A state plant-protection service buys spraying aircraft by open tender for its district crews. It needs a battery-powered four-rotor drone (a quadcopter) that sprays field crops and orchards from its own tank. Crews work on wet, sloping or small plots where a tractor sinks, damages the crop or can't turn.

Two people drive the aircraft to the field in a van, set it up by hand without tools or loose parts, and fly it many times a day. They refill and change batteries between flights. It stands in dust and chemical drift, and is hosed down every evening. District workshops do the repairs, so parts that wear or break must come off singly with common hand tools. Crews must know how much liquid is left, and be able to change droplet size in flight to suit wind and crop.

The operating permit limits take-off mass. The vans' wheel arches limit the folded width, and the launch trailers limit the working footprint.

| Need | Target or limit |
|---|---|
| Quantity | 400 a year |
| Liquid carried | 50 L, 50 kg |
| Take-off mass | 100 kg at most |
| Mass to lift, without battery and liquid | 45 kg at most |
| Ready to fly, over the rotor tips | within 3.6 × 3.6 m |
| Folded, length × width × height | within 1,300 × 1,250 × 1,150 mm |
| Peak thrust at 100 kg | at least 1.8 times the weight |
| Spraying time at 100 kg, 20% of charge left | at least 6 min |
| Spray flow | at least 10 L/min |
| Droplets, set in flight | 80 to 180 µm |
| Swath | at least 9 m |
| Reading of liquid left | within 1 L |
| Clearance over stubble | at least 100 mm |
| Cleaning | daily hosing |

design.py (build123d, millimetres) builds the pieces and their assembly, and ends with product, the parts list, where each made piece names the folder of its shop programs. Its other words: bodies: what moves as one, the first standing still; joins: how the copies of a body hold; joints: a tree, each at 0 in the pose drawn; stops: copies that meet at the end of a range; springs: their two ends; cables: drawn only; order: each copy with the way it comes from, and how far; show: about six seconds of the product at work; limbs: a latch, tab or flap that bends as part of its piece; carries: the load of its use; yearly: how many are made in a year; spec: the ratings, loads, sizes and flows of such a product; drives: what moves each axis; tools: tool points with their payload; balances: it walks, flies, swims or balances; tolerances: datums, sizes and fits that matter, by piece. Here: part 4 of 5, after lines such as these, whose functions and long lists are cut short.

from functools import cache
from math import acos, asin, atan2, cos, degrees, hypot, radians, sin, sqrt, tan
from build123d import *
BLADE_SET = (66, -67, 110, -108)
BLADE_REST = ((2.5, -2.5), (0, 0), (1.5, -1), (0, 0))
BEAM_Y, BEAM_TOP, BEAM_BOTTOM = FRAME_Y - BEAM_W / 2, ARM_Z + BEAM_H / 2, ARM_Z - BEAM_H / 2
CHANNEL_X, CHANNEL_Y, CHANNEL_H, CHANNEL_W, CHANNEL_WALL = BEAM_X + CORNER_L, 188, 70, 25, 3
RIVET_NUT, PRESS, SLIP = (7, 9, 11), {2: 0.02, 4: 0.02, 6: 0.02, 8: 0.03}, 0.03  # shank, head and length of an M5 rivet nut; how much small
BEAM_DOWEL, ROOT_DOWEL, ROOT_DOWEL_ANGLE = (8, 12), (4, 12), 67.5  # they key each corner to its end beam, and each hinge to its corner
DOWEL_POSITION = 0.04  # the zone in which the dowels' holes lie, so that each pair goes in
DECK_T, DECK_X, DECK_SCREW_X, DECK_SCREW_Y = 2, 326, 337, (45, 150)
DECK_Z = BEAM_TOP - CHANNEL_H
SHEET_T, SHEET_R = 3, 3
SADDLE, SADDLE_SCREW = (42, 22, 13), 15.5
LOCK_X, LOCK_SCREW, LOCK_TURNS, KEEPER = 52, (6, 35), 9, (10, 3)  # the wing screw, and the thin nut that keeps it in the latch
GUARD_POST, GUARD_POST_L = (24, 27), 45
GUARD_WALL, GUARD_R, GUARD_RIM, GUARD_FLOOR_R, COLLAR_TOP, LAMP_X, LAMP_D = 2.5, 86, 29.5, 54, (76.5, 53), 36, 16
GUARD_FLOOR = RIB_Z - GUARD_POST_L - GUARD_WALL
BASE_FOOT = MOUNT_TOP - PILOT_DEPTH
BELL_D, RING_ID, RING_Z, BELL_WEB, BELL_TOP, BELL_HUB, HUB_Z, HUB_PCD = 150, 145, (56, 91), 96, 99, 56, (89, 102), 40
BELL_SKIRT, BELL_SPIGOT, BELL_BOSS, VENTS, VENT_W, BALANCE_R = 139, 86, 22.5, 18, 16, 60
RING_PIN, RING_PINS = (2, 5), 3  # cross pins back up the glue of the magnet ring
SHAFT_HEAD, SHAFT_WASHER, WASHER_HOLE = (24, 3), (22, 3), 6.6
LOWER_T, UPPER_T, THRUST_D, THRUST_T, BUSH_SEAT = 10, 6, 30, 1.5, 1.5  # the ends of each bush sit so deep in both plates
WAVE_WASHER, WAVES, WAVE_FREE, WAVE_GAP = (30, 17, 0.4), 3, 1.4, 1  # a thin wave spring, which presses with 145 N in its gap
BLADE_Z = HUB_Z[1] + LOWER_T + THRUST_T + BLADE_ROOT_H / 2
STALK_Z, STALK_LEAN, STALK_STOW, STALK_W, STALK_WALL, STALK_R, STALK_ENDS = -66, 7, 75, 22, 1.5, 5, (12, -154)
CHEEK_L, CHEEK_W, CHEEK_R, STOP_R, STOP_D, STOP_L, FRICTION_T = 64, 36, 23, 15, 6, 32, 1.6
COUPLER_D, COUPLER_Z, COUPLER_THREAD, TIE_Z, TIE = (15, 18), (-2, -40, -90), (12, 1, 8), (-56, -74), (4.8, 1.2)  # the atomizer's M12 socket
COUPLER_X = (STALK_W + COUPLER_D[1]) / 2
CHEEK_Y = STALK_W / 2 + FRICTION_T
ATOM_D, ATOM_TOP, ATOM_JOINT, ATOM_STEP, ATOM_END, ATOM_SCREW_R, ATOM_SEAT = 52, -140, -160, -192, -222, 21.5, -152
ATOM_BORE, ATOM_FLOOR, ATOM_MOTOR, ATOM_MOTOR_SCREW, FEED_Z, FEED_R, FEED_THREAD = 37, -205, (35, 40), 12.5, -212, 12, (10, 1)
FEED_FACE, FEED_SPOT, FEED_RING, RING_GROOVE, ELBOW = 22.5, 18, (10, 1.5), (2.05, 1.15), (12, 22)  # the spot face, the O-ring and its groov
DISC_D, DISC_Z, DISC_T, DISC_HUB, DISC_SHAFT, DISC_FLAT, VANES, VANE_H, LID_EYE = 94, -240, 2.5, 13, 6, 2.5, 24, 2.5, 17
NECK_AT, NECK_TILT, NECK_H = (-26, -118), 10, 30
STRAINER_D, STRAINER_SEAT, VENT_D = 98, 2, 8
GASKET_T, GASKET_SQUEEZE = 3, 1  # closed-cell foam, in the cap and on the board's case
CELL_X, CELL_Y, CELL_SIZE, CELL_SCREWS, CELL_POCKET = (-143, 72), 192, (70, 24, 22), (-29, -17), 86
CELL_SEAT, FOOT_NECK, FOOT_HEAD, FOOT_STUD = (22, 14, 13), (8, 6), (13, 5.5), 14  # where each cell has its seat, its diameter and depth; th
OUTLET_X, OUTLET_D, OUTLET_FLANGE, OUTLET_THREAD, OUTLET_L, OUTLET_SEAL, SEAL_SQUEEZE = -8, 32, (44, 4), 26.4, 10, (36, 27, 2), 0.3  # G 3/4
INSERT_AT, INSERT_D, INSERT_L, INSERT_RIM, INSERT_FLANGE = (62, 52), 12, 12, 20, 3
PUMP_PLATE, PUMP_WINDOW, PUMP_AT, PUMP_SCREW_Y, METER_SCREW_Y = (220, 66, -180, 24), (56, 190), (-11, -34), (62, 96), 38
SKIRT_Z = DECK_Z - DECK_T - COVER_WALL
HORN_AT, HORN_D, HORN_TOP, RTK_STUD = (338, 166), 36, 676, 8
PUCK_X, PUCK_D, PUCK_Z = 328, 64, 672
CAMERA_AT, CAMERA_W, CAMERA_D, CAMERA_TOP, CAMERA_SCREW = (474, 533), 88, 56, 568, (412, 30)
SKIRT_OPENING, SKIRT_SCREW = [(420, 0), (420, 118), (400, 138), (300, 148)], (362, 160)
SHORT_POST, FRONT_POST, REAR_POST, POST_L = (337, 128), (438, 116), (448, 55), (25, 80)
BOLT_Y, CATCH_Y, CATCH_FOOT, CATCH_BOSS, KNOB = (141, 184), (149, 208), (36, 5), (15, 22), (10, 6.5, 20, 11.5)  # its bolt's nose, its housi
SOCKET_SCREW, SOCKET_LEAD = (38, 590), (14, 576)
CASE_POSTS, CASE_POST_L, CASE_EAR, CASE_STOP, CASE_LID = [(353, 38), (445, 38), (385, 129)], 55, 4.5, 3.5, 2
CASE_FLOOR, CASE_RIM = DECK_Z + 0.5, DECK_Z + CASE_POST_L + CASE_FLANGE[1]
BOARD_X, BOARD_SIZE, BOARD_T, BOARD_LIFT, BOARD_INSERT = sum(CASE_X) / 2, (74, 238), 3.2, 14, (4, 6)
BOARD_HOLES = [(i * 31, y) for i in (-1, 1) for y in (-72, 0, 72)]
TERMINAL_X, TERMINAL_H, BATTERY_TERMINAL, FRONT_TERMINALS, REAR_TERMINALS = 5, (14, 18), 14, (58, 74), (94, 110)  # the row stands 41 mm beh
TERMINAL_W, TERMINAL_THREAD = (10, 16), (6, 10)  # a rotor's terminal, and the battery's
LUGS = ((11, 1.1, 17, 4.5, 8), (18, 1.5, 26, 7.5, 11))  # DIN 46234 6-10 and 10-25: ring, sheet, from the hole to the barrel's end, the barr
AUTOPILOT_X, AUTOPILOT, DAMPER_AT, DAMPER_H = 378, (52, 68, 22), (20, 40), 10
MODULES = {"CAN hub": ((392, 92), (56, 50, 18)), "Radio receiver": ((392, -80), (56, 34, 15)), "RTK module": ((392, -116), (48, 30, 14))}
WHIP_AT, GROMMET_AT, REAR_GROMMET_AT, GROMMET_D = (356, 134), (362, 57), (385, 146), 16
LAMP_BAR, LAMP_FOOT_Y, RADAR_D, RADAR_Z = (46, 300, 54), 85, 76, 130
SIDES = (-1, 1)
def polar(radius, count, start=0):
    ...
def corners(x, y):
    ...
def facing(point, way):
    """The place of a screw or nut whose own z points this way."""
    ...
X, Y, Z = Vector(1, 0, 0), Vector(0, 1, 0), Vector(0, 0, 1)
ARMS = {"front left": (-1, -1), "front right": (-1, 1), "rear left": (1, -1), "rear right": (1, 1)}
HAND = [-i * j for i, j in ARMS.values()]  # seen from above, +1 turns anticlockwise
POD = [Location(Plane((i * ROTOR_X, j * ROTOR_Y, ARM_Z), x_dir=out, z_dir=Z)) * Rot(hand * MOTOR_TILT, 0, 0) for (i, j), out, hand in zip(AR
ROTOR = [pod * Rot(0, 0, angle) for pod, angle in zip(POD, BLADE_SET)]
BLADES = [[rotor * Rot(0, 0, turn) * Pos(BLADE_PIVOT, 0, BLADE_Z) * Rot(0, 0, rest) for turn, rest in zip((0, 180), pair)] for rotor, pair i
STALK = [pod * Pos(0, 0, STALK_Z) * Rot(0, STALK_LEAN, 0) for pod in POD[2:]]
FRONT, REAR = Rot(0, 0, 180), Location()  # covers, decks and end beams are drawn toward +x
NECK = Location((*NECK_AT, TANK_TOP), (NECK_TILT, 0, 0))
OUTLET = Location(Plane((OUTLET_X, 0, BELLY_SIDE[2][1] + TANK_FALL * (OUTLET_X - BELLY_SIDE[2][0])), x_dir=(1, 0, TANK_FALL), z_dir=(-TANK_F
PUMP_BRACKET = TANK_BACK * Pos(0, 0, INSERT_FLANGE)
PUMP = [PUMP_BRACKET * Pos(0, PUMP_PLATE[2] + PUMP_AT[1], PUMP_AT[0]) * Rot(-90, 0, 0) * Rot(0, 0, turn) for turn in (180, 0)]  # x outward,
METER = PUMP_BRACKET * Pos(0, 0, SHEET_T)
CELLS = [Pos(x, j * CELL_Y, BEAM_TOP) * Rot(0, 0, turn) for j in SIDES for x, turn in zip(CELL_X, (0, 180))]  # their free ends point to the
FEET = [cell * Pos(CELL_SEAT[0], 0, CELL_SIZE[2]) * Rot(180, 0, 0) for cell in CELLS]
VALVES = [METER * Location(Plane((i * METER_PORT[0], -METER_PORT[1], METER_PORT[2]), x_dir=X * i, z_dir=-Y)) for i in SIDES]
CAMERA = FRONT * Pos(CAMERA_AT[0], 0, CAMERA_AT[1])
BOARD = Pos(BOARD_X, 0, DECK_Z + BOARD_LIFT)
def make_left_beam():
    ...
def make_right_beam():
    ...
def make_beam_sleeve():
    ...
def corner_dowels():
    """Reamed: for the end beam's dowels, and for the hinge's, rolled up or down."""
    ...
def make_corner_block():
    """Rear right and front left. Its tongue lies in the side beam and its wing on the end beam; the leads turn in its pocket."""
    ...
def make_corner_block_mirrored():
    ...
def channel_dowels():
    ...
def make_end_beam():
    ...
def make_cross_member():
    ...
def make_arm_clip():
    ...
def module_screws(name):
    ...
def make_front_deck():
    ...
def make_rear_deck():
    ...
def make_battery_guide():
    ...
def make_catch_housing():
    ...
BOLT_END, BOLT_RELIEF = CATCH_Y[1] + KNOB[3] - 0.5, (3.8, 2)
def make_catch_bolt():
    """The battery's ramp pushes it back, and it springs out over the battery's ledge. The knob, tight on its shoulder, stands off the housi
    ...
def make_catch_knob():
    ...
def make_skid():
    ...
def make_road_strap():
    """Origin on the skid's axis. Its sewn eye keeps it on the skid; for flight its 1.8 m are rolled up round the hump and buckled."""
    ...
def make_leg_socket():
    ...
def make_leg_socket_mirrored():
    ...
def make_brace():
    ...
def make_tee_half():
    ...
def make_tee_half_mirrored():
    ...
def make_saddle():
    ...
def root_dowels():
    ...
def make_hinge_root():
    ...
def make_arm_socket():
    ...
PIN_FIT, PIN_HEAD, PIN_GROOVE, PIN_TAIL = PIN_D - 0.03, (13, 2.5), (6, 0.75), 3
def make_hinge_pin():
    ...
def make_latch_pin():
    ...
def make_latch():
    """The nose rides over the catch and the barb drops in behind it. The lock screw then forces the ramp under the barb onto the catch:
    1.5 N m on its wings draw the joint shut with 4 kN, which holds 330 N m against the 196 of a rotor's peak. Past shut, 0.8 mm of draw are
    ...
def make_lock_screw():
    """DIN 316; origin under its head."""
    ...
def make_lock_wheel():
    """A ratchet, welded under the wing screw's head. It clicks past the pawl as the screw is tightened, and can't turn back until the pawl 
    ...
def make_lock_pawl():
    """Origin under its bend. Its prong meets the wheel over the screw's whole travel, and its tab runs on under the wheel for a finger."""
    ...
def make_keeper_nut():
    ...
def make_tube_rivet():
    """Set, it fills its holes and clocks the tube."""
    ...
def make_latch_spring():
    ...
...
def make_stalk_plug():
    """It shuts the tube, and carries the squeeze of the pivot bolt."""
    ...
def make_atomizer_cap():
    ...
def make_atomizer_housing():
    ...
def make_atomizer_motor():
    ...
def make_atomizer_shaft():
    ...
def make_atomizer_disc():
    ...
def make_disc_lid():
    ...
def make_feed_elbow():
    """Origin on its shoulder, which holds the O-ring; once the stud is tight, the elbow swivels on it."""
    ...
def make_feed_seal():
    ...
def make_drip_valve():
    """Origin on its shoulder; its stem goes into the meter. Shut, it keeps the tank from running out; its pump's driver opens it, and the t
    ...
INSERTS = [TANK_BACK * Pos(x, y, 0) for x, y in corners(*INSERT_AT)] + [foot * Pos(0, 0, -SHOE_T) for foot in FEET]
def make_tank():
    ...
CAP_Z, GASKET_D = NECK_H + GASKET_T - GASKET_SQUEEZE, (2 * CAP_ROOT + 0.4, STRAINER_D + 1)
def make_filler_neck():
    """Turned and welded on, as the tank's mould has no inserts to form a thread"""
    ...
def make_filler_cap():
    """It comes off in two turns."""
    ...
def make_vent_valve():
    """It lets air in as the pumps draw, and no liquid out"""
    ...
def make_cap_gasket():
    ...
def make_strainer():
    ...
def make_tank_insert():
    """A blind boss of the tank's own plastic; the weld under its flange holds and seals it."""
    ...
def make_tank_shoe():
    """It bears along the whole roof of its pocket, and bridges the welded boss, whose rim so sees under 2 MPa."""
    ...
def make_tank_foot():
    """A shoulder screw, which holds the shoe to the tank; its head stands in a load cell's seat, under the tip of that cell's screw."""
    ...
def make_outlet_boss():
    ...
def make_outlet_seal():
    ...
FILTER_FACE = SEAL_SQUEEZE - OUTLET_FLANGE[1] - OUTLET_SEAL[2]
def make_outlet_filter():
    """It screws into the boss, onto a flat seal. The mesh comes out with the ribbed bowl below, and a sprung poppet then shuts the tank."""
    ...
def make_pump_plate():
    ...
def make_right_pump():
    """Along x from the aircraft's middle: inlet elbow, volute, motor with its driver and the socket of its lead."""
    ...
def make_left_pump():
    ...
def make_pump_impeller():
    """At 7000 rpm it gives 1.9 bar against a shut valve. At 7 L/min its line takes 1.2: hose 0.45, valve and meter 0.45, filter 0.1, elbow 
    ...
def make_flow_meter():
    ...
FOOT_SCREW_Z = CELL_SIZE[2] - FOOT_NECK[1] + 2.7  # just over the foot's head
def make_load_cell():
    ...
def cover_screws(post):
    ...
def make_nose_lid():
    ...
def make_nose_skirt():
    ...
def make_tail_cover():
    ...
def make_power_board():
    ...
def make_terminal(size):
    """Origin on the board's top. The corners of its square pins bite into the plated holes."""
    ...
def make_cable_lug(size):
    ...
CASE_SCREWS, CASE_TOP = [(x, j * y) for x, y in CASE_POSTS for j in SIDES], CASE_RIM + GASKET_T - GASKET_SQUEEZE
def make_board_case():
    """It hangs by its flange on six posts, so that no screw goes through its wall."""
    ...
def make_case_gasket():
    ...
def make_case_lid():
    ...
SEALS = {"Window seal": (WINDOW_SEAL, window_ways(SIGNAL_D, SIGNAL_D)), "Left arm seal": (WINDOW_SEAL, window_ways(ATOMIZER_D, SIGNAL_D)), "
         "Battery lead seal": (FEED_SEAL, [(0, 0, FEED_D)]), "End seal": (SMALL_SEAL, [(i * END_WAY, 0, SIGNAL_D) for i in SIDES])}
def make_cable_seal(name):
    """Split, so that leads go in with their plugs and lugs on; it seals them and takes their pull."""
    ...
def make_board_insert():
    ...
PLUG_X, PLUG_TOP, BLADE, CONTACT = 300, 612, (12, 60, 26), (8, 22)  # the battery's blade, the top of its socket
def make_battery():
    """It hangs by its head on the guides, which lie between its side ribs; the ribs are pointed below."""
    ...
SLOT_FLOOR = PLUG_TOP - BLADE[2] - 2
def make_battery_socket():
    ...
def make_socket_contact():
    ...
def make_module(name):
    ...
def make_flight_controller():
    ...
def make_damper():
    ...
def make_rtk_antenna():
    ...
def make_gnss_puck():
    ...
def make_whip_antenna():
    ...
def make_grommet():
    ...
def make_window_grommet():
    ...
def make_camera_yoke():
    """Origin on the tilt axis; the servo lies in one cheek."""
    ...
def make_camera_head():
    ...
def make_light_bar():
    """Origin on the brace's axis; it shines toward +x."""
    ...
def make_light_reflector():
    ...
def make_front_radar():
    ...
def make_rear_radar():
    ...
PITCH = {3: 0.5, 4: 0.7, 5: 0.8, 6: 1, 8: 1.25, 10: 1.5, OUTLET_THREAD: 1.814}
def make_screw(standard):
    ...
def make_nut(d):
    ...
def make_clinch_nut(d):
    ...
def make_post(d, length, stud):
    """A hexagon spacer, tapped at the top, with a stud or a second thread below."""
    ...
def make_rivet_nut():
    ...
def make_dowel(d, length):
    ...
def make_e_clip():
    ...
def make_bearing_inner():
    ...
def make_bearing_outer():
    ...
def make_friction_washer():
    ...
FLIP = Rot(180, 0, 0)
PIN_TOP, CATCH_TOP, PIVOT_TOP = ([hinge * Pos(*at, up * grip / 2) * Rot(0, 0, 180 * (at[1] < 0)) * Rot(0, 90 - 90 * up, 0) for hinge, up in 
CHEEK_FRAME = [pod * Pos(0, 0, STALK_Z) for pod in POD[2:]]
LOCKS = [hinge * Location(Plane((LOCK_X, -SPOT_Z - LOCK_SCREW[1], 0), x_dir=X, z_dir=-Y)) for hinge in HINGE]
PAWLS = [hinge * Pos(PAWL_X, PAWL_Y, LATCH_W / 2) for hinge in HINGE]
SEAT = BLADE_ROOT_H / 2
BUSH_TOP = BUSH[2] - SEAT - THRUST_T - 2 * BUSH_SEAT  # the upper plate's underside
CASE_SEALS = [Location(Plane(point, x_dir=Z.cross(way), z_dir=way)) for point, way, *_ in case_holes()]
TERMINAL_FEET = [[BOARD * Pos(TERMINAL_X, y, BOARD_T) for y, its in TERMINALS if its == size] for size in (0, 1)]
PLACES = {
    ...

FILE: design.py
    "Guard screw": [pod * Pos(x, y, GUARD_FLOOR - SHEET_T * (k > 1)) * FLIP for k, pod in enumerate(POD) for x, y in corners(*GUARD_POST)],
    "Pod lamp": [pod * Pos(LAMP_X, 0, GUARD_FLOOR) for pod in POD[:2]],

    "Motor bell": ROTOR,
    "Motor rotor": ROTOR,
    "Ring pin": [rotor * facing(Vector(point) + way * (RING_PIN[1] + 0.1), -way) for rotor in ROTOR for point, way, *_ in ring_pins(RING_PIN[0])],

    "Balance screw": [rotor * Pos(0, j * BALANCE_R, BELL_TOP) for rotor in ROTOR for j in SIDES],
    "Rotor shaft": ROTOR,
    "Shaft washer": [rotor * Pos(0, 0, BASE_FOOT - SHAFT_WASHER[1]) for rotor in ROTOR],
    "Shaft screw": [rotor * Pos(0, 0, BASE_FOOT - SHAFT_WASHER[1]) * FLIP for rotor in ROTOR],
    "Lower plate": [rotor * Pos(0, 0, HUB_Z[1]) for rotor in ROTOR],
    "Hub screw": [rotor * Pos(x, y, HUB_Z[1] + LOWER_T) for rotor in ROTOR for x, y in polar(HUB_PCD / 2, 4, 45)],
    "Thrust washer": [at * Pos(0, 0, z) for pair in BLADES for at in pair for z in (-SEAT - THRUST_T, SEAT)],
    "Wave washer": [at * Pos(0, 0, BUSH_TOP - (WAVE_GAP + WAVE_FREE) / 2) for pair in BLADES for at in pair],
    "Blade bush": [at * Pos(0, 0, -SEAT - THRUST_T - BUSH_SEAT) for pair in BLADES for at in pair],
    "Blade cw": [at for pair, hand in zip(BLADES, HAND) if hand < 0 for at in pair],
    "Blade ccw": [at for pair, hand in zip(BLADES, HAND) if hand > 0 for at in pair],
    "Upper plate": [rotor * Pos(0, 0, BLADE_Z + BUSH_TOP) for rotor in ROTOR],
    "Blade bolt": [at * Pos(0, 0, BUSH_TOP + UPPER_T) for pair in BLADES for at in pair],

    "Stalk cheek": [at * Pos(0, CHEEK_Y, 0) for at in CHEEK_FRAME],
    "Stalk cheek mirrored": [at * Pos(0, -CHEEK_Y, 0) for at in CHEEK_FRAME],
    "Stalk bolt": [at * facing((0, -CHEEK_Y - SHEET_T, 0), -Y) for at in CHEEK_FRAME],
    "Stalk nut": [at * facing((0, CHEEK_Y + SHEET_T, 0), Y) for at in CHEEK_FRAME],
    "Friction washer": [at * facing((0, j * STALK_W / 2, 0), Y * j) for at in CHEEK_FRAME for j in SIDES],
    "Stalk": STALK,
    "Stalk plug": STALK,
    "Stalk grommet": STALK,
    "Atomizer socket": [at * Pos(COUPLER_X, 0, 0) for at in STALK],
    "Atomizer plug": [at * Pos(COUPLER_X, 0, 0) for at in STALK],
    "Cable tie": [at * Pos(0, 0, z) for at in STALK for z in TIE_Z],
    "Stop pin": [at * facing((0, -STOP_L / 2, -STOP_R), Y) for at in STALK],
    "Atomizer cap": STALK,
    "Atomizer housing": STALK,
    "Atomizer screw": [at * Pos(x, y, ATOM_SEAT) for at in STALK for x, y in polar(ATOM_SCREW_R, 4, 45)],
    "Atomizer motor": STALK,
    "Atomizer shaft": STALK,
    "Atomizer motor screw": [at * Pos(0, j * ATOM_MOTOR_SCREW, ATOM_END + 4) * FLIP for at in STALK for j in SIDES],
    "Feed elbow": [at * Pos(FEED_FACE, 0, FEED_Z) for at in STALK],
    "Feed seal": [at * facing((FEED_FACE + RING_GROOVE[1] / 2, 0, FEED_Z), X) for at in STALK],
    "Atomizer disc": STALK,
    "Disc lid": STALK,
    "Disc screw": [at * Pos(0, 0, DISC_Z) * FLIP for at in STALK],

    "Load cell": CELLS,
    "Cell screw": [at * Pos(x, 0, 12) for at in CELLS for x in CELL_SCREWS],
    "Tank": [Location()],
    "Filler neck": [NECK],
    "Strainer": [NECK * Pos(0, 0, NECK_H - STRAINER_SEAT)],
    "Cap gasket": [NECK * Pos(0, 0, CAP_Z - GASKET_T)],
    "Filler cap": [NECK * Pos(0, 0, CAP_Z)],
    "Vent valve": [NECK * Pos(0, 0, CAP_Z)],
    "Tank insert": INSERTS,
    "Tank shoe": [cell * Pos(0, 0, CELL_SIZE[2]) for cell in CELLS],
    "Tank foot": FEET,
    "Foot screw": [facing((foot.position.X, j * (CELL_Y + FOOT_NECK[0] / 2 + 10), BEAM_TOP + FOOT_SCREW_Z), Y * j) for foot, (j, _) in zip(FEET, corners(1, 1))],
    "Outlet boss": [OUTLET],
    "Outlet seal": [OUTLET * Pos(0, 0, FILTER_FACE - SEAL_SQUEEZE / 2)],
    "Outlet filter": [OUTLET],
    "Pump plate": [PUMP_BRACKET],
    "Meter nut": [PUMP_BRACKET * Pos(i * METER_SCREW_Y, 0, 0) * FLIP for i in SIDES],
    "Plate screw": [METER * Pos(x, y, 0) for x, y in corners(*INSERT_AT)],
    "Left pump": PUMP[:1],
    "Right pump": PUMP[1:],
    "Pump impeller": PUMP,
    "Pump screw": [at * Pos(x, 0, SHEET_T - PUMP_AT[1]) for at in PUMP for x in PUMP_SCREW_Y],
    "Flow meter": [METER],
    "Meter screw": [METER * Pos(i * METER_SCREW_Y, 0, 3) for i in SIDES],
    "Drip valve": VALVES,

    "Battery": [Location()],
    "Battery socket": [Location()],
    "Socket contact": [Pos(PLUG_X, j * SOCKET_LEAD[0], SLOT_FLOOR) for j in SIDES],
    "Socket screw": [facing((CHANNEL_X + CHANNEL_WALL, j * SOCKET_SCREW[0], SOCKET_SCREW[1]), X) for j in SIDES],
    "Power board": [BOARD],
    **{f"{kind} {piece}": [foot * Pos(0, 0, z) for foot in TERMINAL_FEET[size]] for size, kind in enumerate(("Rotor", "Battery"))
       for piece, z in (("terminal", 0), ("lug", TERMINAL_H[size]), ("lug screw", TERMINAL_H[size] + LUGS[size][1]))},
    "Case post": [Pos(x, y, DECK_Z) for x, y in CASE_SCREWS],
    "Board case": [REAR],
    "Board insert": [BOARD * Pos(x, y, 0) for x, y in BOARD_HOLES],
    "Window seal": CASE_SEALS[:2],
    "Left arm seal": CASE_SEALS[2:3],
    "Right arm seal": CASE_SEALS[3:4],
    "Battery lead seal": CASE_SEALS[4:6],
    "End seal": CASE_SEALS[6:],
    "Case gasket": [Pos(0, 0, CASE_RIM - GASKET_SQUEEZE / 2)],
    "Case lid": [Pos(0, 0, CASE_TOP)],
    "Case screw": [Pos(x, y, CASE_TOP + CASE_LID) for x, y in CASE_SCREWS],
    "Board screw": [BOARD * Pos(x, y, BOARD_T) for x, y in BOARD_HOLES],
    "Damper": [FRONT * Pos(AUTOPILOT_X + x, y, DECK_Z) for x, y in corners(*DAMPER_AT)],
    "Flight controller": [FRONT * Pos(AUTOPILOT_X, 0, DECK_Z + DAMPER_H)],
    **{name: [FRONT * Pos(*at, DECK_Z)] for name, (at, _) in MODULES.items()},
    "Avionics screw": [FRONT * Pos(AUTOPILOT_X + x, y, DECK_Z + DAMPER_H + 3) for x, y in corners(*DAMPER_AT)],
    "Module screw": [FRONT * Pos(x, y, DECK_Z + 3) for name in MODULES for x, y in module_screws(name)],
    "RTK antenna": [FRONT * Pos(HORN_AT[0], j * HORN_AT[1], BEAM_TOP) for j in SIDES],
    "Whip antenna": [FRONT * Pos(WHIP_AT[0], j * WHIP_AT[1], DECK_Z - DECK_T) for j in SIDES],
    "Whip nut": [FRONT * Pos(WHIP_AT[0], j * WHIP_AT[1], DECK_Z) for j in SIDES],
    "GNSS puck": [FRONT * Pos(PUCK_X, 0, PUCK_Z)],
    "Camera yoke": [CAMERA],
    "Camera head": [CAMERA],
    "Camera screw": [FRONT * Pos(CAMERA_SCREW[0], j * CAMERA_SCREW[1], DECK_Z + 3) for j in SIDES],

    "Short post": [end * Pos(SHORT_POST[0], j * SHORT_POST[1], BEAM_TOP) for end in (FRONT, REAR) for j in SIDES],
    "Long post": [end * Pos(x, j * y, DECK_Z) for end, (x, y) in ((FRONT, FRONT_POST), (REAR, REAR_POST)) for j in SIDES],
    "Post screw": [end * Pos(x, j * y, z) * FLIP for end, (x, y), z in ((FRONT, FRONT_POST, SKIRT_Z), (REAR, REAR_POST, DECK_Z - DECK_T)) for j in SIDES],
    "Skirt screw": [FRONT * Pos(SKIRT_SCREW[0], j * SKIRT_SCREW[1], SKIRT_Z) * FLIP for j in SIDES],
    "Nose skirt": [FRONT],
    "Nose lid": [FRONT],
    "Tail cover": [REAR],
    "Cover screw": [end * Pos(*at) for end, post in ((FRONT, FRONT_POST), (REAR, REAR_POST)) for at in cover_screws(post)],
}

# Screws are stainless (cap heads A4-80), and go in with threadlocker unless they have a lock nut. The cross bolts through tubes are shear pins, and are only nipped up.
SCREWS = {
    "Beam screw": "ISO7380 M5x12", "End beam screw": "ISO7380 M8x12", "Clip screw": "ISO7380 M5x12", "Cross member screw": "ISO7380 M5x40", "Deck screw": "ISO7380 M4x8",
    "Leg bolt": "ISO7380 M5x40", "Leg screw": "ISO4762 M5x16", "Tee screw": "ISO4762 M4x14", "Brace bolt": "ISO7380 M4x35", "Saddle screw": "ISO4762 M4x35", "Root screw": "ISO4762 M6x25",
    "Mount bolt": "ISO4762 M5x70", "Clamp screw": "ISO4762 M5x25", "Motor screw": "ISO4762 M6x16", "Controller screw": "ISO4762 M4x40",
    "Guard screw": "ISO7380 M4x12", "Shaft screw": "ISO4762 M6x16", "Hub screw": "ISO4762 M6x20", "Blade bolt": "ISO4762 M8x35", "Stalk bolt": "ISO7380 M6x40",
    "Atomizer screw": "ISO4762 M3x16", "Atomizer motor screw": "ISO4762 M3x20", "Disc screw": "ISO7380 M3x8", "Cell screw": "ISO4762 M5x20", "Foot screw": "ISO4762 M5x10", "Plate screw": "ISO7380 M6x12",
    "Pump screw": "ISO4762 M5x10", "Meter screw": "ISO7380 M4x8", "Socket screw": "ISO4762 M5x12", "Board screw": "ISO7380 M3x8", "Avionics screw": "ISO7380 M3x6",
    "Module screw": "ISO7380 M3x8", "Camera screw": "ISO7380 M4x8", "Post screw": "ISO7380 M4x12", "Skirt screw": "ISO7380 M4x8", "Cover screw": "ISO7380 M4x10", "Catch screw": "ISO4762 M5x20", "Case screw": "ISO7380 M4x16",
    "Pawl screw": "ISO7380 M3x6", "Balance screw": "ISO7380 M3x6", "Rotor lug screw": "ISO4762 M6x12", "Battery lug screw": "ISO4762 M10x16",
}
LOCK_NUTS = {"Tee nut": 4, "Brace nut": 4, "Mount nut": 5, "Stalk nut": 6, "Whip nut": 6}
CLINCH_NUTS = {"Beam nut": 4, "Antenna nut": 6, "Front deck nut": 3, "Rear deck nut": 4, "Skirt nut": 4, "Camera nut": 4, "Meter nut": 4}
POSTS = {"Guard post": (4, GUARD_POST_L, 8), "Case post": (4, CASE_POST_L, 6), "Short post": (4, POST_L[0], 6), "Long post": (4, POST_L[1], 0)}
DOWELS = {"Beam dowel": BEAM_DOWEL, "Root dowel": ROOT_DOWEL, "Ring pin": RING_PIN, "Stop pin": (STOP_D, STOP_L)}


if __name__ == "__main__":
    assembly = Compound(children=[
        *[at * make_left_beam() for at in PLACES["Left beam"]],  # Left beam
        *[at * make_right_beam() for at in PLACES["Right beam"]],  # Right beam
        *[at * make_corner_block() for at in PLACES["Corner block"]],  # Corner block
        *[at * make_corner_block_mirrored() for at in PLACES["Corner block mirrored"]],  # Corner block mirrored
        *[at * make_end_beam() for at in PLACES["End beam"]],  # End beam
        *[at * make_cross_member() for at in PLACES["Cross member"]],  # Cross member
        *[at * make_screw(SCREWS["Beam screw"]) for at in PLACES["Beam screw"]],  # Beam screw
        *[at * make_screw(SCREWS["End beam screw"]) for at in PLACES["End beam screw"]],  # End beam screw
        *[at * make_dowel(*DOWELS["Beam dowel"]) for at in PLACES["Beam dowel"]],  # Beam dowel
        *[at * make_clinch_nut(CLINCH_NUTS["Beam nut"]) for at in PLACES["Beam nut"]],  # Beam nut
        *[at * make_clinch_nut(CLINCH_NUTS["Antenna nut"]) for at in PLACES["Antenna nut"]],  # Antenna nut
        *[at * make_window_grommet() for at in PLACES["Window grommet"]],  # Window grommet
        *[at * make_rivet_nut() for at in PLACES["Rivet nut"]],  # Rivet nut
        *[at * make_arm_clip() for at in PLACES["Arm clip"]],  # Arm clip
        *[at * make_screw(SCREWS["Clip screw"]) for at in PLACES["Clip screw"]],  # Clip screw
        *[at * make_beam_sleeve() for at in PLACES["Beam sleeve"]],  # Beam sleeve
        *[at * make_screw(SCREWS["Cross member screw"]) for at in PLACES["Cross member screw"]],  # Cross member screw
        *[at * make_battery_guide() for at in PLACES["Battery guide"]],  # Battery guide
        *[at * make_catch_housing() for at in PLACES["Catch housing"]],  # Catch housing
        *[at * make_catch_bolt() for at in PLACES["Catch bolt"]],  # Catch bolt
        *[at * make_latch_spring() for at in PLACES["Catch spring"]],  # Catch spring
        *[at * make_catch_knob() for at in PLACES["Catch knob"]],  # Catch knob
        *[at * make_screw(SCREWS["Catch screw"]) for at in PLACES["Catch screw"]],  # Catch screw
        *[at * make_front_deck() for at in PLACES["Front deck"]],  # Front deck
        *[at * make_rear_deck() for at in PLACES["Rear deck"]],  # Rear deck
        *[at * make_clinch_nut(CLINCH_NUTS["Front deck nut"]) for at in PLACES["Front deck nut"]],  # Front deck nut
        *[at * make_clinch_nut(CLINCH_NUTS["Rear deck nut"]) for at in PLACES["Rear deck nut"]],  # Rear deck nut
        *[at * make_clinch_nut(CLINCH_NUTS["Skirt nut"]) for at in PLACES["Skirt nut"]],  # Skirt nut
        *[at * make_clinch_nut(CLINCH_NUTS["Camera nut"]) for at in PLACES["Camera nut"]],  # Camera nut
        *[at * make_screw(SCREWS["Deck screw"]) for at in PLACES["Deck screw"]],  # Deck screw
        *[at * make_grommet() for at in PLACES["Grommet"]],  # Grommet
        *[at * make_skid() for at in PLACES["Skid"]],  # Skid
        *[at * make_road_strap() for at in PLACES["Road strap"]],  # Road strap
        *[at * make_leg_socket() for at in PLACES["Leg socket"]],  # Leg socket
        *[at * make_leg_socket_mirrored() for at in PLACES["Leg socket mirrored"]],  # Leg socket mirrored
        *[at * make_screw(SCREWS["Leg bolt"]) for at in PLACES["Leg bolt"]],  # Leg bolt
        *[at * make_screw(SCREWS["Leg screw"]) for at in PLACES["Leg screw"]],  # Leg screw
        *[at * make_brace() for at in PLACES["Brace"]],  # Brace
        *[at * make_tee_half() for at in PLACES["Tee half"]],  # Tee half
        *[at * make_tee_half_mirrored() for at in PLACES["Tee half mirrored"]],  # Tee half mirrored
        *[at * make_screw(SCREWS["Tee screw"]) for at in PLACES["Tee screw"]],  # Tee screw
        *[at * make_nut(LOCK_NUTS["Tee nut"]) for at in PLACES["Tee nut"]],  # Tee nut
        *[at * make_screw(SCREWS["Brace bolt"]) for at in PLACES["Brace bolt"]],  # Brace bolt
        *[at * make_nut(LOCK_NUTS["Brace nut"]) for at in PLACES["Brace nut"]],  # Brace nut
        *[at * make_saddle() for at in PLACES["Saddle"]],  # Saddle
        *[at * make_screw(SCREWS["Saddle screw"]) for at in PLACES["Saddle screw"]],  # Saddle screw
        *[at * make_light_bar() for at in PLACES["Light bar"]],  # Light bar
        *[at * make_light_reflector() for at in PLACES["Light reflector"]],  # Light reflector
        *[at * make_front_radar() for at in PLACES["Front radar"]],  # Front radar
        *[at * make_rear_radar() for at in PLACES["Rear radar"]],  # Rear radar
        *[at * make_hinge_root() for at in PLACES["Hinge root"]],  # Hinge root
        *[at * make_screw(SCREWS["Root screw"]) for at in PLACES["Root screw"]],  # Root screw
        *[at * make_dowel(*DOWELS["Root dowel"]) for at in PLACES["Root dowel"]],  # Root dowel
        *[at * make_latch_pin() for at in PLACES["Catch pin"]],  # Catch pin
        *[at * make_hinge_pin() for at in PLACES["Hinge pin"]],  # Hinge pin
        *[at * make_e_clip() for at in PLACES["Pin clip"]],  # Pin clip
        *[at * make_arm_socket() for at in PLACES["Arm socket"]],  # Arm socket
        *[at * make_latch() for at in PLACES["Latch"]],  # Latch
        *[at * make_latch_pin() for at in PLACES["Latch pin"]],  # Latch pin
        *[at * make_latch_spring() for at in PLACES["Latch spring"]],  # Latch spring
        *[at * make_lock_screw() for at in PLACES["Lock screw"]],  # Lock screw
        *[at * make_lock_wheel() for at in PLACES["Lock wheel"]],  # Lock wheel
        *[at * make_keeper_nut() for at in PLACES["Keeper nut"]],  # Keeper nut
        *[at * make_lock_pawl() for at in PLACES["Lock pawl"]],  # Lock pawl
        *[at * make_screw(SCREWS["Pawl screw"]) for at in PLACES["Pawl screw"]],  # Pawl screw
        *[at * make_front_tube() for at in PLACES["Front tube"]],  # Front tube
        *[at * make_rear_tube() for at in PLACES["Rear tube"]],  # Rear tube
        *[at * make_tube_rivet() for at in PLACES["Tube rivet"]],  # Tube rivet
        *[at * make_motor_mount() for at in PLACES["Motor mount"]],  # Motor mount
        *[at * make_screw(SCREWS["Mount bolt"]) for at in PLACES["Mount bolt"]],  # Mount bolt
        *[at * make_nut(LOCK_NUTS["Mount nut"]) for at in PLACES["Mount nut"]],  # Mount nut
        *[at * make_screw(SCREWS["Clamp screw"]) for at in PLACES["Clamp screw"]],  # Clamp screw
        *[at * make_motor_base() for at in PLACES["Motor base"]],  # Motor base
        *[at * make_screw(SCREWS["Motor screw"]) for at in PLACES["Motor screw"]],  # Motor screw
        *[at * make_motor_stator() for at in PLACES["Motor stator"]],  # Motor stator
        *[at * make_bearing_outer() for at in PLACES["Bearing outer"]],  # Bearing outer
        *[at * make_bearing_inner() for at in PLACES["Bearing inner"]],  # Bearing inner
        *[at * make_outer_spacer() for at in PLACES["Outer spacer"]],  # Outer spacer
        *[at * make_inner_spacer() for at in PLACES["Inner spacer"]],  # Inner spacer
        *[at * make_speed_controller() for at in PLACES["Speed controller"]],  # Speed controller
        *[at * make_screw(SCREWS["Controller screw"]) for at in PLACES["Controller screw"]],  # Controller screw
        *[at * make_post(*POSTS["Guard post"]) for at in PLACES["Guard post"]],  # Guard post
        *[at * make_pod_guard() for at in PLACES["Pod guard"]],  # Pod guard
        *[at * make_pod_collar() for at in PLACES["Pod collar"]],  # Pod collar
        *[at * make_screw(SCREWS["Guard screw"]) for at in PLACES["Guard screw"]],  # Guard screw
        *[at * make_pod_lamp() for at in PLACES["Pod lamp"]],  # Pod lamp
        *[at * make_motor_bell() for at in PLACES["Motor bell"]],  # Motor bell
        *[at * make_motor_rotor() for at in PLACES["Motor rotor"]],  # Motor rotor
        *[at * make_dowel(*DOWELS["Ring pin"]) for at in PLACES["Ring pin"]],  # Ring pin
        *[at * make_screw(SCREWS["Balance screw"]) for at in PLACES["Balance screw"]],  # Balance screw
        *[at * make_rotor_shaft() for at in PLACES["Rotor shaft"]],  # Rotor shaft
        *[at * make_shaft_washer() for at in PLACES["Shaft washer"]],  # Shaft washer
        *[at * make_screw(SCREWS["Shaft screw"]) for at in PLACES["Shaft screw"]],  # Shaft screw
        *[at * make_lower_plate() for at in PLACES["Lower plate"]],  # Lower plate
        *[at * make_screw(SCREWS["Hub screw"]) for at in PLACES["Hub screw"]],  # Hub screw
        *[at * make_thrust_washer() for at in PLACES["Thrust washer"]],  # Thrust washer
        *[at * make_wave_washer() for at in PLACES["Wave washer"]],  # Wave washer
        *[at * make_blade_bush() for at in PLACES["Blade bush"]],  # Blade bush
        *[at * make_blade_cw() for at in PLACES["Blade cw"]],  # Blade cw
        *[at * make_blade_ccw() for at in PLACES["Blade ccw"]],  # Blade ccw
        *[at * make_upper_plate() for at in PLACES["Upper plate"]],  # Upper plate
        *[at * make_screw(SCREWS["Blade bolt"]) for at in PLACES["Blade bolt"]],  # Blade bolt
        *[at * make_stalk_cheek() for at in PLACES["Stalk cheek"]],  # Stalk cheek
        *[at * make_stalk_cheek_mirrored() for at in PLACES["Stalk cheek mirrored"]],  # Stalk cheek mirrored
        *[at * make_screw(SCREWS["Stalk bolt"]) for at in PLACES["Stalk bolt"]],  # Stalk bolt
        *[at * make_nut(LOCK_NUTS["Stalk nut"]) for at in PLACES["Stalk nut"]],  # Stalk nut
        *[at * make_friction_washer() for at in PLACES["Friction washer"]],  # Friction washer
        *[at * make_stalk() for at in PLACES["Stalk"]],  # Stalk
        *[at * make_stalk_plug() for at in PLACES["Stalk plug"]],  # Stalk plug
        *[at * make_stalk_grommet() for at in PLACES["Stalk grommet"]],  # Stalk grommet
        *[at * make_atomizer_socket() for at in PLACES["Atomizer socket"]],  # Atomizer socket
        *[at * make_atomizer_plug() for at in PLACES["Atomizer plug"]],  # Atomizer plug
        *[at * make_cable_tie() for at in PLACES["Cable tie"]],  # Cable tie
        *[at * make_dowel(*DOWELS["Stop pin"]) for at in PLACES["Stop pin"]],  # Stop pin
        *[at * make_atomizer_cap() for at in PLACES["Atomizer cap"]],  # Atomizer cap
        *[at * make_atomizer_housing() for at in PLACES["Atomizer housing"]],  # Atomizer housing
        *[at * make_screw(SCREWS["Atomizer screw"]) for at in PLACES["Atomizer screw"]],  # Atomizer screw
        *[at * make_atomizer_motor() for at in PLACES["Atomizer motor"]],  # Atomizer motor
        *[at * make_atomizer_shaft() for at in PLACES["Atomizer shaft"]],  # Atomizer shaft
        *[at * make_screw(SCREWS["Atomizer motor screw"]) for at in PLACES["Atomizer motor screw"]],  # Atomizer motor screw
        *[at * make_feed_elbow() for at in PLACES["Feed elbow"]],  # Feed elbow
        *[at * make_feed_seal() for at in PLACES["Feed seal"]],  # Feed seal
        *[at * make_atomizer_disc() for at in PLACES["Atomizer disc"]],  # Atomizer disc
        *[at * make_disc_lid() for at in PLACES["Disc lid"]],  # Disc lid
        *[at * make_screw(SCREWS["Disc screw"]) for at in PLACES["Disc screw"]],  # Disc screw
        *[at * make_load_cell() for at in PLACES["Load cell"]],  # Load cell
        *[at * make_screw(SCREWS["Cell screw"]) for at in PLACES["Cell screw"]],  # Cell screw
        *[at * make_tank() for at in PLACES["Tank"]],  # Tank
        *[at * make_filler_neck() for at in PLACES["Filler neck"]],  # Filler neck
        *[at * make_strainer() for at in PLACES["Strainer"]],  # Strainer
        *[at * make_cap_gasket() for at in PLACES["Cap gasket"]],  # Cap gasket
        *[at * make_filler_cap() for at in PLACES["Filler cap"]],  # Filler cap
        *[at * make_vent_valve() for at in PLACES["Vent valve"]],  # Vent valve
        *[at * make_tank_insert() for at in PLACES["Tank insert"]],  # Tank insert
        *[at * make_tank_shoe() for at in PLACES["Tank shoe"]],  # Tank shoe
        *[at * make_tank_foot() for at in PLACES["Tank foot"]],  # Tank foot
        *[at * make_screw(SCREWS["Foot screw"]) for at in PLACES["Foot screw"]],  # Foot screw
        *[at * make_outlet_boss() for at in PLACES["Outlet boss"]],  # Outlet boss
        *[at * make_outlet_seal() for at in PLACES["Outlet seal"]],  # Outlet seal
        *[at * make_outlet_filter() for at in PLACES["Outlet filter"]],  # Outlet filter
        *[at * make_pump_plate() for at in PLACES["Pump plate"]],  # Pump plate
        *[at * make_clinch_nut(CLINCH_NUTS["Meter nut"]) for at in PLACES["Meter nut"]],  # Meter nut
        *[at * make_screw(SCREWS["Plate screw"]) for at in PLACES["Plate screw"]],  # Plate screw
        *[at * make_left_pump() for at in PLACES["Left pump"]],  # Left pump
        *[at * make_right_pump() for at in PLACES["Right pump"]],  # Right pump
        *[at * make_pump_impeller() for at in PLACES["Pump impeller"]],  # Pump impeller
        *[at * make_screw(SCREWS["Pump screw"]) for at in PLACES["Pump screw"]],  # Pump screw
        *[at * make_flow_meter() for at in PLACES["Flow meter"]],  # Flow meter
        *[at * make_screw(SCREWS["Meter screw"]) for at in PLACES["Meter screw"]],  # Meter screw
        *[at * make_drip_valve() for at in PLACES["Drip valve"]],  # Drip valve
        *[at * make_battery() for at in PLACES["Battery"]],  # Battery
        *[at * make_battery_socket() for at in PLACES["Battery socket"]],  # Battery socket
        *[at * make_socket_contact() for at in PLACES["Socket contact"]],  # Socket contact
        *[at * make_screw(SCREWS["Socket screw"]) for at in PLACES["Socket screw"]],  # Socket screw
        *[at * make_power_board() for at in PLACES["Power board"]],  # Power board
        *[at * make_terminal(0) for at in PLACES["Rotor terminal"]],  # Rotor terminal
        *[at * make_cable_lug(0) for at in PLACES["Rotor lug"]],  # Rotor lug
        *[at * make_screw(SCREWS["Rotor lug screw"]) for at in PLACES["Rotor lug screw"]],  # Rotor lug screw
        *[at * make_terminal(1) for at in PLACES["Battery terminal"]],  # Battery terminal
        *[at * make_cable_lug(1) for at in PLACES["Battery lug"]],  # Battery lug
        *[at * make_screw(SCREWS["Battery lug screw"]) for at in PLACES["Battery lug screw"]],  # Battery lug screw
        *[at * make_screw(SCREWS["Board screw"]) for at in PLACES["Board screw"]],  # Board screw
        *[at * make_board_insert() for at in PLACES["Board insert"]],  # Board insert
        *[at * make_board_case() for at in PLACES["Board case"]],  # Board case
        *[at * make_post(*POSTS["Case post"]) for at in PLACES["Case post"]],  # Case post
        *[at * make_cable_seal("Window seal") for at in PLACES["Window seal"]],  # Window seal
        *[at * make_cable_seal("Left arm seal") for at in PLACES["Left arm seal"]],  # Left arm seal
        *[at * make_cable_seal("Right arm seal") for at in PLACES["Right arm seal"]],  # Right arm seal
        *[at * make_cable_seal("Battery lead seal") for at in PLACES["Battery lead seal"]],  # Battery lead seal
        *[at * make_cable_seal("End seal") for at in PLACES["End seal"]],  # End seal
        *[at * make_case_gasket() for at in PLACES["Case gasket"]],  # Case gasket
        *[at * make_case_lid() for at in PLACES["Case lid"]],  # Case lid
        *[at * make_screw(SCREWS["Case screw"]) for at in PLACES["Case screw"]],  # Case screw
        *[at * make_damper() for at in PLACES["Damper"]],  # Damper
        *[at * make_flight_controller() for at in PLACES["Flight controller"]],  # Flight controller
        *[at * make_module("CAN hub") for at in PLACES["CAN hub"]],  # CAN hub
        *[at * make_module("Radio receiver") for at in PLACES["Radio receiver"]],  # Radio receiver
        *[at * make_module("RTK module") for at in PLACES["RTK module"]],  # RTK module
        *[at * make_screw(SCREWS["Avionics screw"]) for at in PLACES["Avionics screw"]],  # Avionics screw
        *[at * make_screw(SCREWS["Module screw"]) for at in PLACES["Module screw"]],  # Module screw
        *[at * make_rtk_antenna() for at in PLACES["RTK antenna"]],  # RTK antenna
        *[at * make_whip_antenna() for at in PLACES["Whip antenna"]],  # Whip antenna
        *[at * make_nut(LOCK_NUTS["Whip nut"]) for at in PLACES["Whip nut"]],  # Whip nut
        *[at * make_gnss_puck() for at in PLACES["GNSS puck"]],  # GNSS puck
        *[at * make_camera_yoke() for at in PLACES["Camera yoke"]],  # Camera yoke
        *[at * make_camera_head() for at in PLACES["Camera head"]],  # Camera head
        *[at * make_screw(SCREWS["Camera screw"]) for at in PLACES["Camera screw"]],  # Camera screw
        *[at * make_post(*POSTS["Short post"]) for at in PLACES["Short post"]],  # Short post
        *[at * make_post(*POSTS["Long post"]) for at in PLACES["Long post"]],  # Long post
        *[at * make_screw(SCREWS["Post screw"]) for at in PLACES["Post screw"]],  # Post screw
        *[at * make_screw(SCREWS["Skirt screw"]) for at in PLACES["Skirt screw"]],  # Skirt screw
        *[at * make_nose_skirt() for at in PLACES["Nose skirt"]],  # Nose skirt
        *[at * make_nose_lid() for at in PLACES["Nose lid"]],  # Nose lid
        *[at * make_tail_cover() for at in PLACES["Tail cover"]],  # Tail cover
        *[at * make_screw(SCREWS["Cover screw"]) for at in PLACES["Cover screw"]],  # Cover screw
    ])


# ---------------------------------------------------------------- product
def copies(name, share=0, of=1):
    """The names of a piece's copies, or one of so many equal shares of them."""
    count = len(PLACES[name]) // of
    return [f"{name}-{share * count + n + 1}" for n in range(count)]


def shares(names, share, of):
    return [copy for name in names for copy in copies(name, share, of)]


def place(copy):
    name, number = copy.rsplit("-", 1)
    return PLACES[name][int(number) - 1]


def xyz(vector):
    return [round(v, 4) for v in vector]


def thread(d, start, way, length, male=False, pitch=None):
    return {"male": male, "d": d, "pitch": pitch or PITCH[d], "from": xyz(Vector(start)), "to": xyz(Vector(start) + way * length)}


BLACK, YELLOW, STEEL = "black anodised", "#f5c400 plastic", "stainless steel"

MADE = {
    **dict.fromkeys(["Left beam", "Right beam", "End beam", "Brace", "Stalk", "Saddle", "Skid"], ("aluminium 6063-T6", BLACK)),
    **dict.fromkeys(["Corner block", "Corner block mirrored", "Cross member", "Leg socket", "Leg socket mirrored", "Motor mount", "Motor base", "Motor bell",
                     "Atomizer cap", "Atomizer housing", "Catch housing"], ("aluminium 6061-T6", BLACK)),
    **dict.fromkeys(["Hinge root", "Arm socket", "Lower plate", "Upper plate"], ("aluminium 7075-T6", BLACK)),
    **dict.fromkeys(["Front deck", "Rear deck", "Battery guide", "Stalk cheek", "Stalk cheek mirrored", "Pump plate", "Case lid"], ("aluminium 5052-H32", BLACK)),
    **dict.fromkeys(["Outer spacer", "Inner spacer", "Beam sleeve"], ("aluminium 6061-T6", "aluminium")),
    **dict.fromkeys(["Hinge pin", "Latch", "Latch pin", "Catch pin", "Rotor shaft"], ("stainless steel 420", STEEL)),
    **dict.fromkeys(["Shaft washer", "Blade bush", "Catch bolt", "Latch spring", "Catch spring"], ("stainless steel 304", STEEL)),
    **dict.fromkeys(["Nose lid", "Nose skirt", "Tail cover"], ("ASA", YELLOW)),
    **dict.fromkeys(["Pod guard", "Pod collar"], ("ASA", "black plastic")),
    **dict.fromkeys(["Tee half", "Tee half mirrored", "Arm clip"], ("PA6-GF30", "black plastic")),
    **dict.fromkeys(["Stalk plug", "Atomizer disc", "Disc lid"], ("acetal (POM)", "black plastic")),
    **dict.fromkeys(["Tank", "Filler neck"], ("HDPE", "white plastic")),
    "Filler cap": ("HDPE", "black plastic"), "Power board": ("FR4", "green"), "Board case": ("PA6-GF30 V0", "black plastic"),
    **dict.fromkeys(["Cap gasket", "Case gasket"], ("foam", "black rubber")),
    "Lock wheel": ("stainless steel 304", STEEL), "Lock pawl": ("stainless spring steel 301", STEEL), "Tank shoe": ("aluminium 6061-T6", BLACK),
}
MOTOR, ATOMIZER = "frameless outrunner motor set 13825, 45 rpm/V, 18S, 9 kW peak", "brushless motor 3540 with driver and two sealed bearings, 80 V 490 W, 12000 rpm, IP67"
IMPELLER_PUMP, GIMBAL = "brushless motor impeller pump 80 V 120 W, 7 L/min at 1.5 bar, with driver, valve output, S-coded M12 socket and push-in ports", "FPV camera with tilt servo and lamps, 12 V 3 W"
SOCKET, LIGHT = "anti-spark battery socket 100 V 300 A, 650 A for 10 s, with floating pins and CAN contacts", "LED light bar 12 to 80 V 60 W"
BOUGHT = {  # name, grams, finish, material
    **dict.fromkeys(["Front tube", "Rear tube"], ("carbon fibre tube 50 x 46, cut and drilled", 340, "#202022 plastic", "carbon fibre")),
    **{f"Blade {hand}": (f"folding propeller blade 56 x 20, {hand}", 230, "#2c2c30 plastic", "carbon-filled nylon") for hand in ("cw", "ccw")},
    "Thrust washer": ("thrust washer 30 x 16 x 1.5, PTFE on a stainless back", 5, "black plastic", "PTFE on stainless steel"),
    "Wave washer": ("stainless wave spring washer 30 x 17 x 0.4, three waves, 1.4 free, 145 N at 1.0", 1.5, STEEL, "stainless spring steel 301"),
    "Lock screw": ("wing screw DIN 316 M6 x 35", 18, STEEL, STEEL), "Tube rivet": ("stainless blind rivet 4.8 x 12", 2, STEEL, STEEL),
    "Motor stator": (MOTOR, 1020, "copper", "steel"), "Motor rotor": (MOTOR, 440, "black paint", "steel"),
    "Speed controller": ("potted FOC speed controller 18S, 70 A, 200 A peak, CAN and PWM", 440, BLACK, "aluminium"),
    "Pod lamp": ("LED position lamp 12 V 2 W, snap-in", 12, "#303034 plastic", "PC"),
    "Atomizer motor": (ATOMIZER, 145, "black paint", "aluminium"), "Atomizer shaft": (ATOMIZER, 50, STEEL, STEEL),
    "Atomizer socket": ("M12 cable socket, S-coded, 4 poles, 630 V 16 A, IP67, moulded on", 20, "nickel", "brass"),
    "Atomizer plug": ("M12 cable plug, S-coded, 4 poles, 630 V 16 A, IP67, with screw terminals for 1.5 mm2", 30, "black plastic", "PA6"),
    "Stalk grommet": ("oval membrane grommet for a slot 26 x 10 x 1.5", 1, "black rubber", "rubber EPDM"), "Cable tie": ("cable tie 4.8 mm, UV-proof", 1, "black plastic", "PA6"),
    "Road strap": ("nylon strap 25 x 1 mm, 1.8 m long, with sewn eye and flat buckle", 60, "black plastic", "PA6"),
    "Feed elbow": ("swivelling push-in elbow M10 x 1 for 10 mm hose, 7 mm bore", 20, "nickel", STEEL),
    "Drip valve": ("solenoid valve 12 V 5 W, normally closed, direct acting, 7 mm orifice, with 10 mm stem and push-in port", 60, "black plastic", "PP"),
    "Vent valve": ("duckbill vent valve for an 8 mm hole", 1, "black rubber", "rubber FKM"),
    "Outlet boss": ("spin-weld tank boss G 3/4", 6, "white plastic", "HDPE"), "Outlet seal": ("flat seal 36 x 27 x 2", 2, "black rubber", "rubber FKM"),
    **dict.fromkeys(["Left pump", "Right pump"], (IMPELLER_PUMP, 380, "black plastic", "PPS")), "Pump impeller": (IMPELLER_PUMP, 90, "white plastic", "PPS"),
    "Flow meter": ("two-channel impeller flow meter 12 V, 0.5 to 12 L/min, with A-coded M12 socket and push-in ports", 130, "black plastic", "PP"),
    "Outlet filter": ("tank outlet G 3/4 with 50 mesh filter, self-closing screw bowl and two push-in ports on a swivel", 60, "black plastic", "PP"),
    "Strainer": ("filler strainer 98 mm, 18 mesh", 40, "white plastic", "PP"),
    "Tank insert": ("spin-weld tank boss with blind stainless thread M6", 5, "white plastic", "HDPE"), "Tank foot": ("shoulder screw 8 x 6, M6 x 14", 10, STEEL, STEEL),
    "Load cell": ("beam load cell 50 kg, 5 V", 70, BLACK, "aluminium"),
    "Battery": ("lithium battery 18S 68.4 V 30 Ah, 300 A, 650 A for 10 s, with protection, fuse, thermistors, switch and CAN", 13000, "#2a2a2c plastic", "PC"),
    "Battery socket": (SOCKET, 180, "black plastic", "PA6"), "Socket contact": (SOCKET, 10, "gold", "copper"),
    "Rotor terminal": ("press-fit power terminal M6, 16 pins, 200 A", 10, "tin", "brass"), "Battery terminal": ("press-fit power terminal M10, 36 pins, 500 A", 30, "tin", "brass"),
    "Rotor lug": ("ring cable lug DIN 46234 6-10, crimped", 2.5, "tin", "copper"), "Battery lug": ("ring cable lug DIN 46234 10-25, crimped", 8, "tin", "copper"),
    "Flight controller": ("agricultural flight controller 12 V 5 W, two supply inputs, two isolated CAN ports, IP67", 150, "#404448 paint", "aluminium"),
    "CAN hub": ("CAN hub with load cell inputs, 12 V 1 W, IP67", 50, "black plastic", "ABS"),
    "Radio receiver": ("radio receiver 2.4 GHz with video link, 12 V 3 W, IP67", 45, "black plastic", "ABS"),
    "RTK module": ("RTK receiver for two antennas, 12 V 2 W, IP67", 35, "black plastic", "ABS"),
    "RTK antenna": ("helix RTK antenna with M6 stud", 22, "black plastic", "ABS"),
    "GNSS puck": ("GNSS antenna with compass, 5 V, self-adhesive", 50, "white plastic", "ASA"),
    "Whip antenna": ("whip antenna 2.4 GHz with M6 bulkhead stud", 16, "black plastic", "ABS"),
    "Damper": ("silicone vibration damper M3, 10 x 10", 2, "black rubber", "silicone"),
    "Grommet": ("rubber grommet 12 x 16 x 2", 1.5, "black rubber", "rubber EPDM"),
    "Window grommet": ("rubber grommet 26 x 30 x 3", 3, "black rubber", "rubber EPDM"),
    **{name: (f"split cable seal IP67 for a {hole} mm hole, ways of {', '.join(str(d) for *_, d in ways)} mm", round(hole ** 2 / 150, 1), "black rubber", "rubber EPDM") for name, (hole, ways) in SEALS.items()},
    "Rivet nut": ("countersunk knurled rivet nut M5", 1.5, STEEL, STEEL),
    "Camera yoke": (GIMBAL, 150, "black plastic", "PC"), "Camera head": (GIMBAL, 90, "black plastic", "PC"),
    "Light bar": (LIGHT, 380, "black paint", "aluminium"), "Light reflector": (LIGHT, 30, "chrome", "PC"),
    "Front radar": ("obstacle radar 360 degrees, 12 V 8 W", 350, "black plastic", "PC"),
    "Rear radar": ("rear obstacle radar 77 GHz, 12 V 3 W", 130, "black plastic", "PC"),
    **{name: (f"hexagon spacer M{d} x {length}", round(0.007 * d * d * length, 1), BLACK, "aluminium") for name, (d, length, _) in POSTS.items()},
}
STANDARD = {
    **SCREWS, **{name: f"ISO10511 M{d}" for name, d in LOCK_NUTS.items()}, **{name: f"ISO2338 {d}x{length}" for name, (d, length) in DOWELS.items()},
    **{name: f"CLINCH M{d}" for name, d in CLINCH_NUTS.items()}, "Pin clip": f"DIN6799 {PIN_GROOVE[0]}", "Bearing inner": "BEARING 6003", "Bearing outer": "BEARING 6003", "Friction washer": "NYLON M6",
    "Feed seal": f"ORING {FEED_RING[0]}x{FEED_RING[1]}", "Catch knob": "DIN466 M5", "Keeper nut": f"ISO4035 M{LOCK_SCREW[0]}", "Board insert": f"INSERT M3x{BOARD_INSERT[1]}",
}
THREADS = {
    **{name: [thread(d, (0, 0, length), -Z, min(12, length - 3)), thread(d, (0, 0, 0), -Z, stud, True) if stud else thread(d, (0, 0, 0), Z, 12)] for name, (d, length, stud) in POSTS.items()},
    "Damper": [thread(3, (0, 0, 0), -Z, 5, True), thread(3, (0, 0, DAMPER_H), -Z, 4)],
    **dict.fromkeys(["Left pump", "Right pump"], [thread(5, (x, 0, -PUMP_AT[1]), -Z, 9) for x in PUMP_SCREW_Y]),
    "Rivet nut": [thread(5, (0, 0, 0), -Z, RIVET_NUT[2])],
    "Lock screw": [thread(LOCK_SCREW[0], (0, 0, 0), -Z, LOCK_SCREW[1], True)],
    "Catch bolt": [thread(5, (0, 0, BOLT_END), -Z, BOLT_END - CATCH_Y[1] - BOLT_RELIEF[1], True)],
    "Tank insert": [thread(6, (0, 0, INSERT_FLANGE), -Z, INSERT_L)],
    "Tank foot": [thread(6, (0, 0, 0), -Z, FOOT_STUD, True)],
    "Load cell": [thread(5, (CELL_SEAT[0], j * CELL_SIZE[1] / 2, FOOT_SCREW_Z), Y * -j, (CELL_SIZE[1] - CELL_SEAT[1]) / 2) for j in SIDES],
    "Outlet boss": [thread(OUTLET_THREAD, (0, 0, -OUTLET_FLANGE[1]), Z, OUTLET_L)],
    "Outlet filter": [thread(OUTLET_THREAD, (0, 0, FILTER_FACE), Z, OUTLET_L - OUTLET_FLANGE[1] - FILTER_FACE, True)],
    "Light bar": [thread(4, (i * SADDLE_SCREW, j * LAMP_FOOT_Y, SADDLE[2]), Z, 11) for i, j in corners(1, 1)],
    "Front radar": [thread(4, (i * SADDLE_SCREW, 0, -SADDLE[2]), -Z, 11) for i in SIDES],
    "Rear radar": [thread(4, (i * SADDLE_SCREW, 0, SADDLE[2]), Z, 11) for i in SIDES],
    "Battery socket": [thread(5, (CHANNEL_X, j * SOCKET_SCREW[0], SOCKET_SCREW[1]), -X, 11) for j in SIDES],
    **{f"{kind} terminal": [thread(d, (0, 0, height), -Z, height - 2)] for kind, d, height in zip(("Rotor", "Battery"), TERMINAL_THREAD, TERMINAL_H)},
    "Atomizer motor": [thread(3, (0, j * ATOM_MOTOR_SCREW, ATOM_FLOOR), Z, 8) for j in SIDES],
    "Atomizer shaft": [thread(3, (0, 0, DISC_Z + DISC_T), Z, 8)],
    **{name: [thread(COUPLER_THREAD[0], (0, 0, COUPLER_Z[1]), Z, COUPLER_THREAD[2] + (not male), male, COUPLER_THREAD[1])] for name, male in (("Atomizer socket", False), ("Atomizer plug", True))},
    "Feed elbow": [thread(FEED_THREAD[0], (0, 0, 0), -X, 7, True, FEED_THREAD[1])],
    "RTK antenna": [thread(6, (0, 0, 0), -Z, RTK_STUD, True)],
    "Whip antenna": [thread(6, (0, 0, 0), Z, 9, True)],
}
TWINS = {"Catch pin": "Latch pin", "Catch spring": "Latch spring"}
PIECES = {
    **{name: {"folder": TWINS.get(name, name).lower().replace(" ", "_"), "material": material, "finish": finish} for name, (material, finish) in MADE.items()},
    **{name: dict(zip(("bought", "grams", "finish", "material"), row)) for name, row in BOUGHT.items()},
    **{name: {"bought": standard, **({"finish": STEEL} if standard.startswith("ISO") else {})} for name, standard in STANDARD.items()},
}
for name, threads in THREADS.items():
    PIECES[name]["threads"] = threads
PIECES["Feed seal"]["material"] = "rubber FKM"
for name in ("Lock pawl", "Wave washer", "Cable tie", "Road strap"):
    PIECES[name]["flexible"] = True
DOWELLED = {"End beam": (channel_dowels(), 1), "Corner block": (corner_dowels(), 1), "Corner block mirrored": (corner_dowels(), -1), "Hinge root": (root_dowels(), 1)}  # the holes, and the piece's hand
TOLERANCES = {name: {"general": "ISO 2768-mK", "features": [{"at": xyz((x, hand * y, z)), "d": round(d, 2), "size": "H7", "position": DOWEL_POSITION}
                                                            for point, way, d, depth in holes for x, y, z in [Vector(point) + way * depth / 2]]} for name, (holes, hand) in DOWELLED.items()}

ARM_PIECES = ["Arm socket", "Latch pin", "Latch spring", "Tube rivet", "Motor mount", "Mount bolt", "Mount nut", "Clamp screw", "Motor base", "Motor screw", "Motor stator", "Bearing outer", "Outer spacer",
              "Speed controller", "Controller screw", "Guard post", "Pod guard", "Pod collar", "Guard screw"]
END_PIECES = (["Front tube", "Pod lamp"], ["Rear tube", "Stalk cheek", "Stalk cheek mirrored", "Stalk bolt", "Stalk nut", "Friction washer"])
ROTOR_PIECES = ["Motor bell", "Motor rotor", "Ring pin", "Rotor shaft", "Shaft washer", "Shaft screw", "Bearing inner", "Inner spacer", "Lower plate", "Hub screw", "Thrust washer", "Wave washer", "Blade bush", "Upper plate", "Blade bolt",
                "Balance screw"]
STALK_PIECES = ["Stalk", "Stalk plug", "Stop pin", "Atomizer cap", "Atomizer housing", "Atomizer screw", "Atomizer motor", "Atomizer motor screw", "Feed elbow", "Feed seal",
                "Stalk grommet", "Atomizer socket", "Atomizer plug", "Cable tie"]
DISC_PIECES = ["Atomizer shaft", "Atomizer disc", "Disc lid", "Disc screw"]
TUBES, CORNERS = copies("Front tube") + copies("Rear tube"), ["Corner block-1", "Corner block mirrored-1", "Corner block mirrored-2", "Corner block-2"]
BLADE_COPIES = [copies("Blade ccw" if hand > 0 else "Blade cw", k // 2, 2) for k, hand in enumerate(HAND)]
SIDE_NAMES, FRONT_NUTS = ("left", "right"), ["Front deck nut", "Skirt nut", "Camera nut"]

bodies, joints, stops, springs, drives, limbs = {"frame": []}, [], [], [], [], []


def hinge(name, on, pieces, at, axis, **more):
    """A body, and the joint of the same name that carries it."""
    bodies[name] = pieces
    joints.append({"name": name, "type": "hinge", "on": on, "moves": name, "at": xyz(at), "axis": xyz(axis), **more})


def stop(joint, at, *between):
    stops.append({"joint": joint, "at": at, "between": list(between)})


def parked(k):
    """The propeller stands across its arm, both blades lie along the tube, and the atomizer is swung up."""
    arm, side = list(ARMS)[k], 1 if BLADE_SET[k] > 0 else -1
    pose = {f"{arm} rotor": (90 * side - BLADE_SET[k]) * HAND[k], **{f"{arm} blade {b + 1}": 90 * side * (1 - 2 * b) - BLADE_REST[k][b] for b in (0, 1)}}
    return {**pose, f"{SIDE_NAMES[k - 2]} stalk": STALK_STOW} if k > 1 else pose
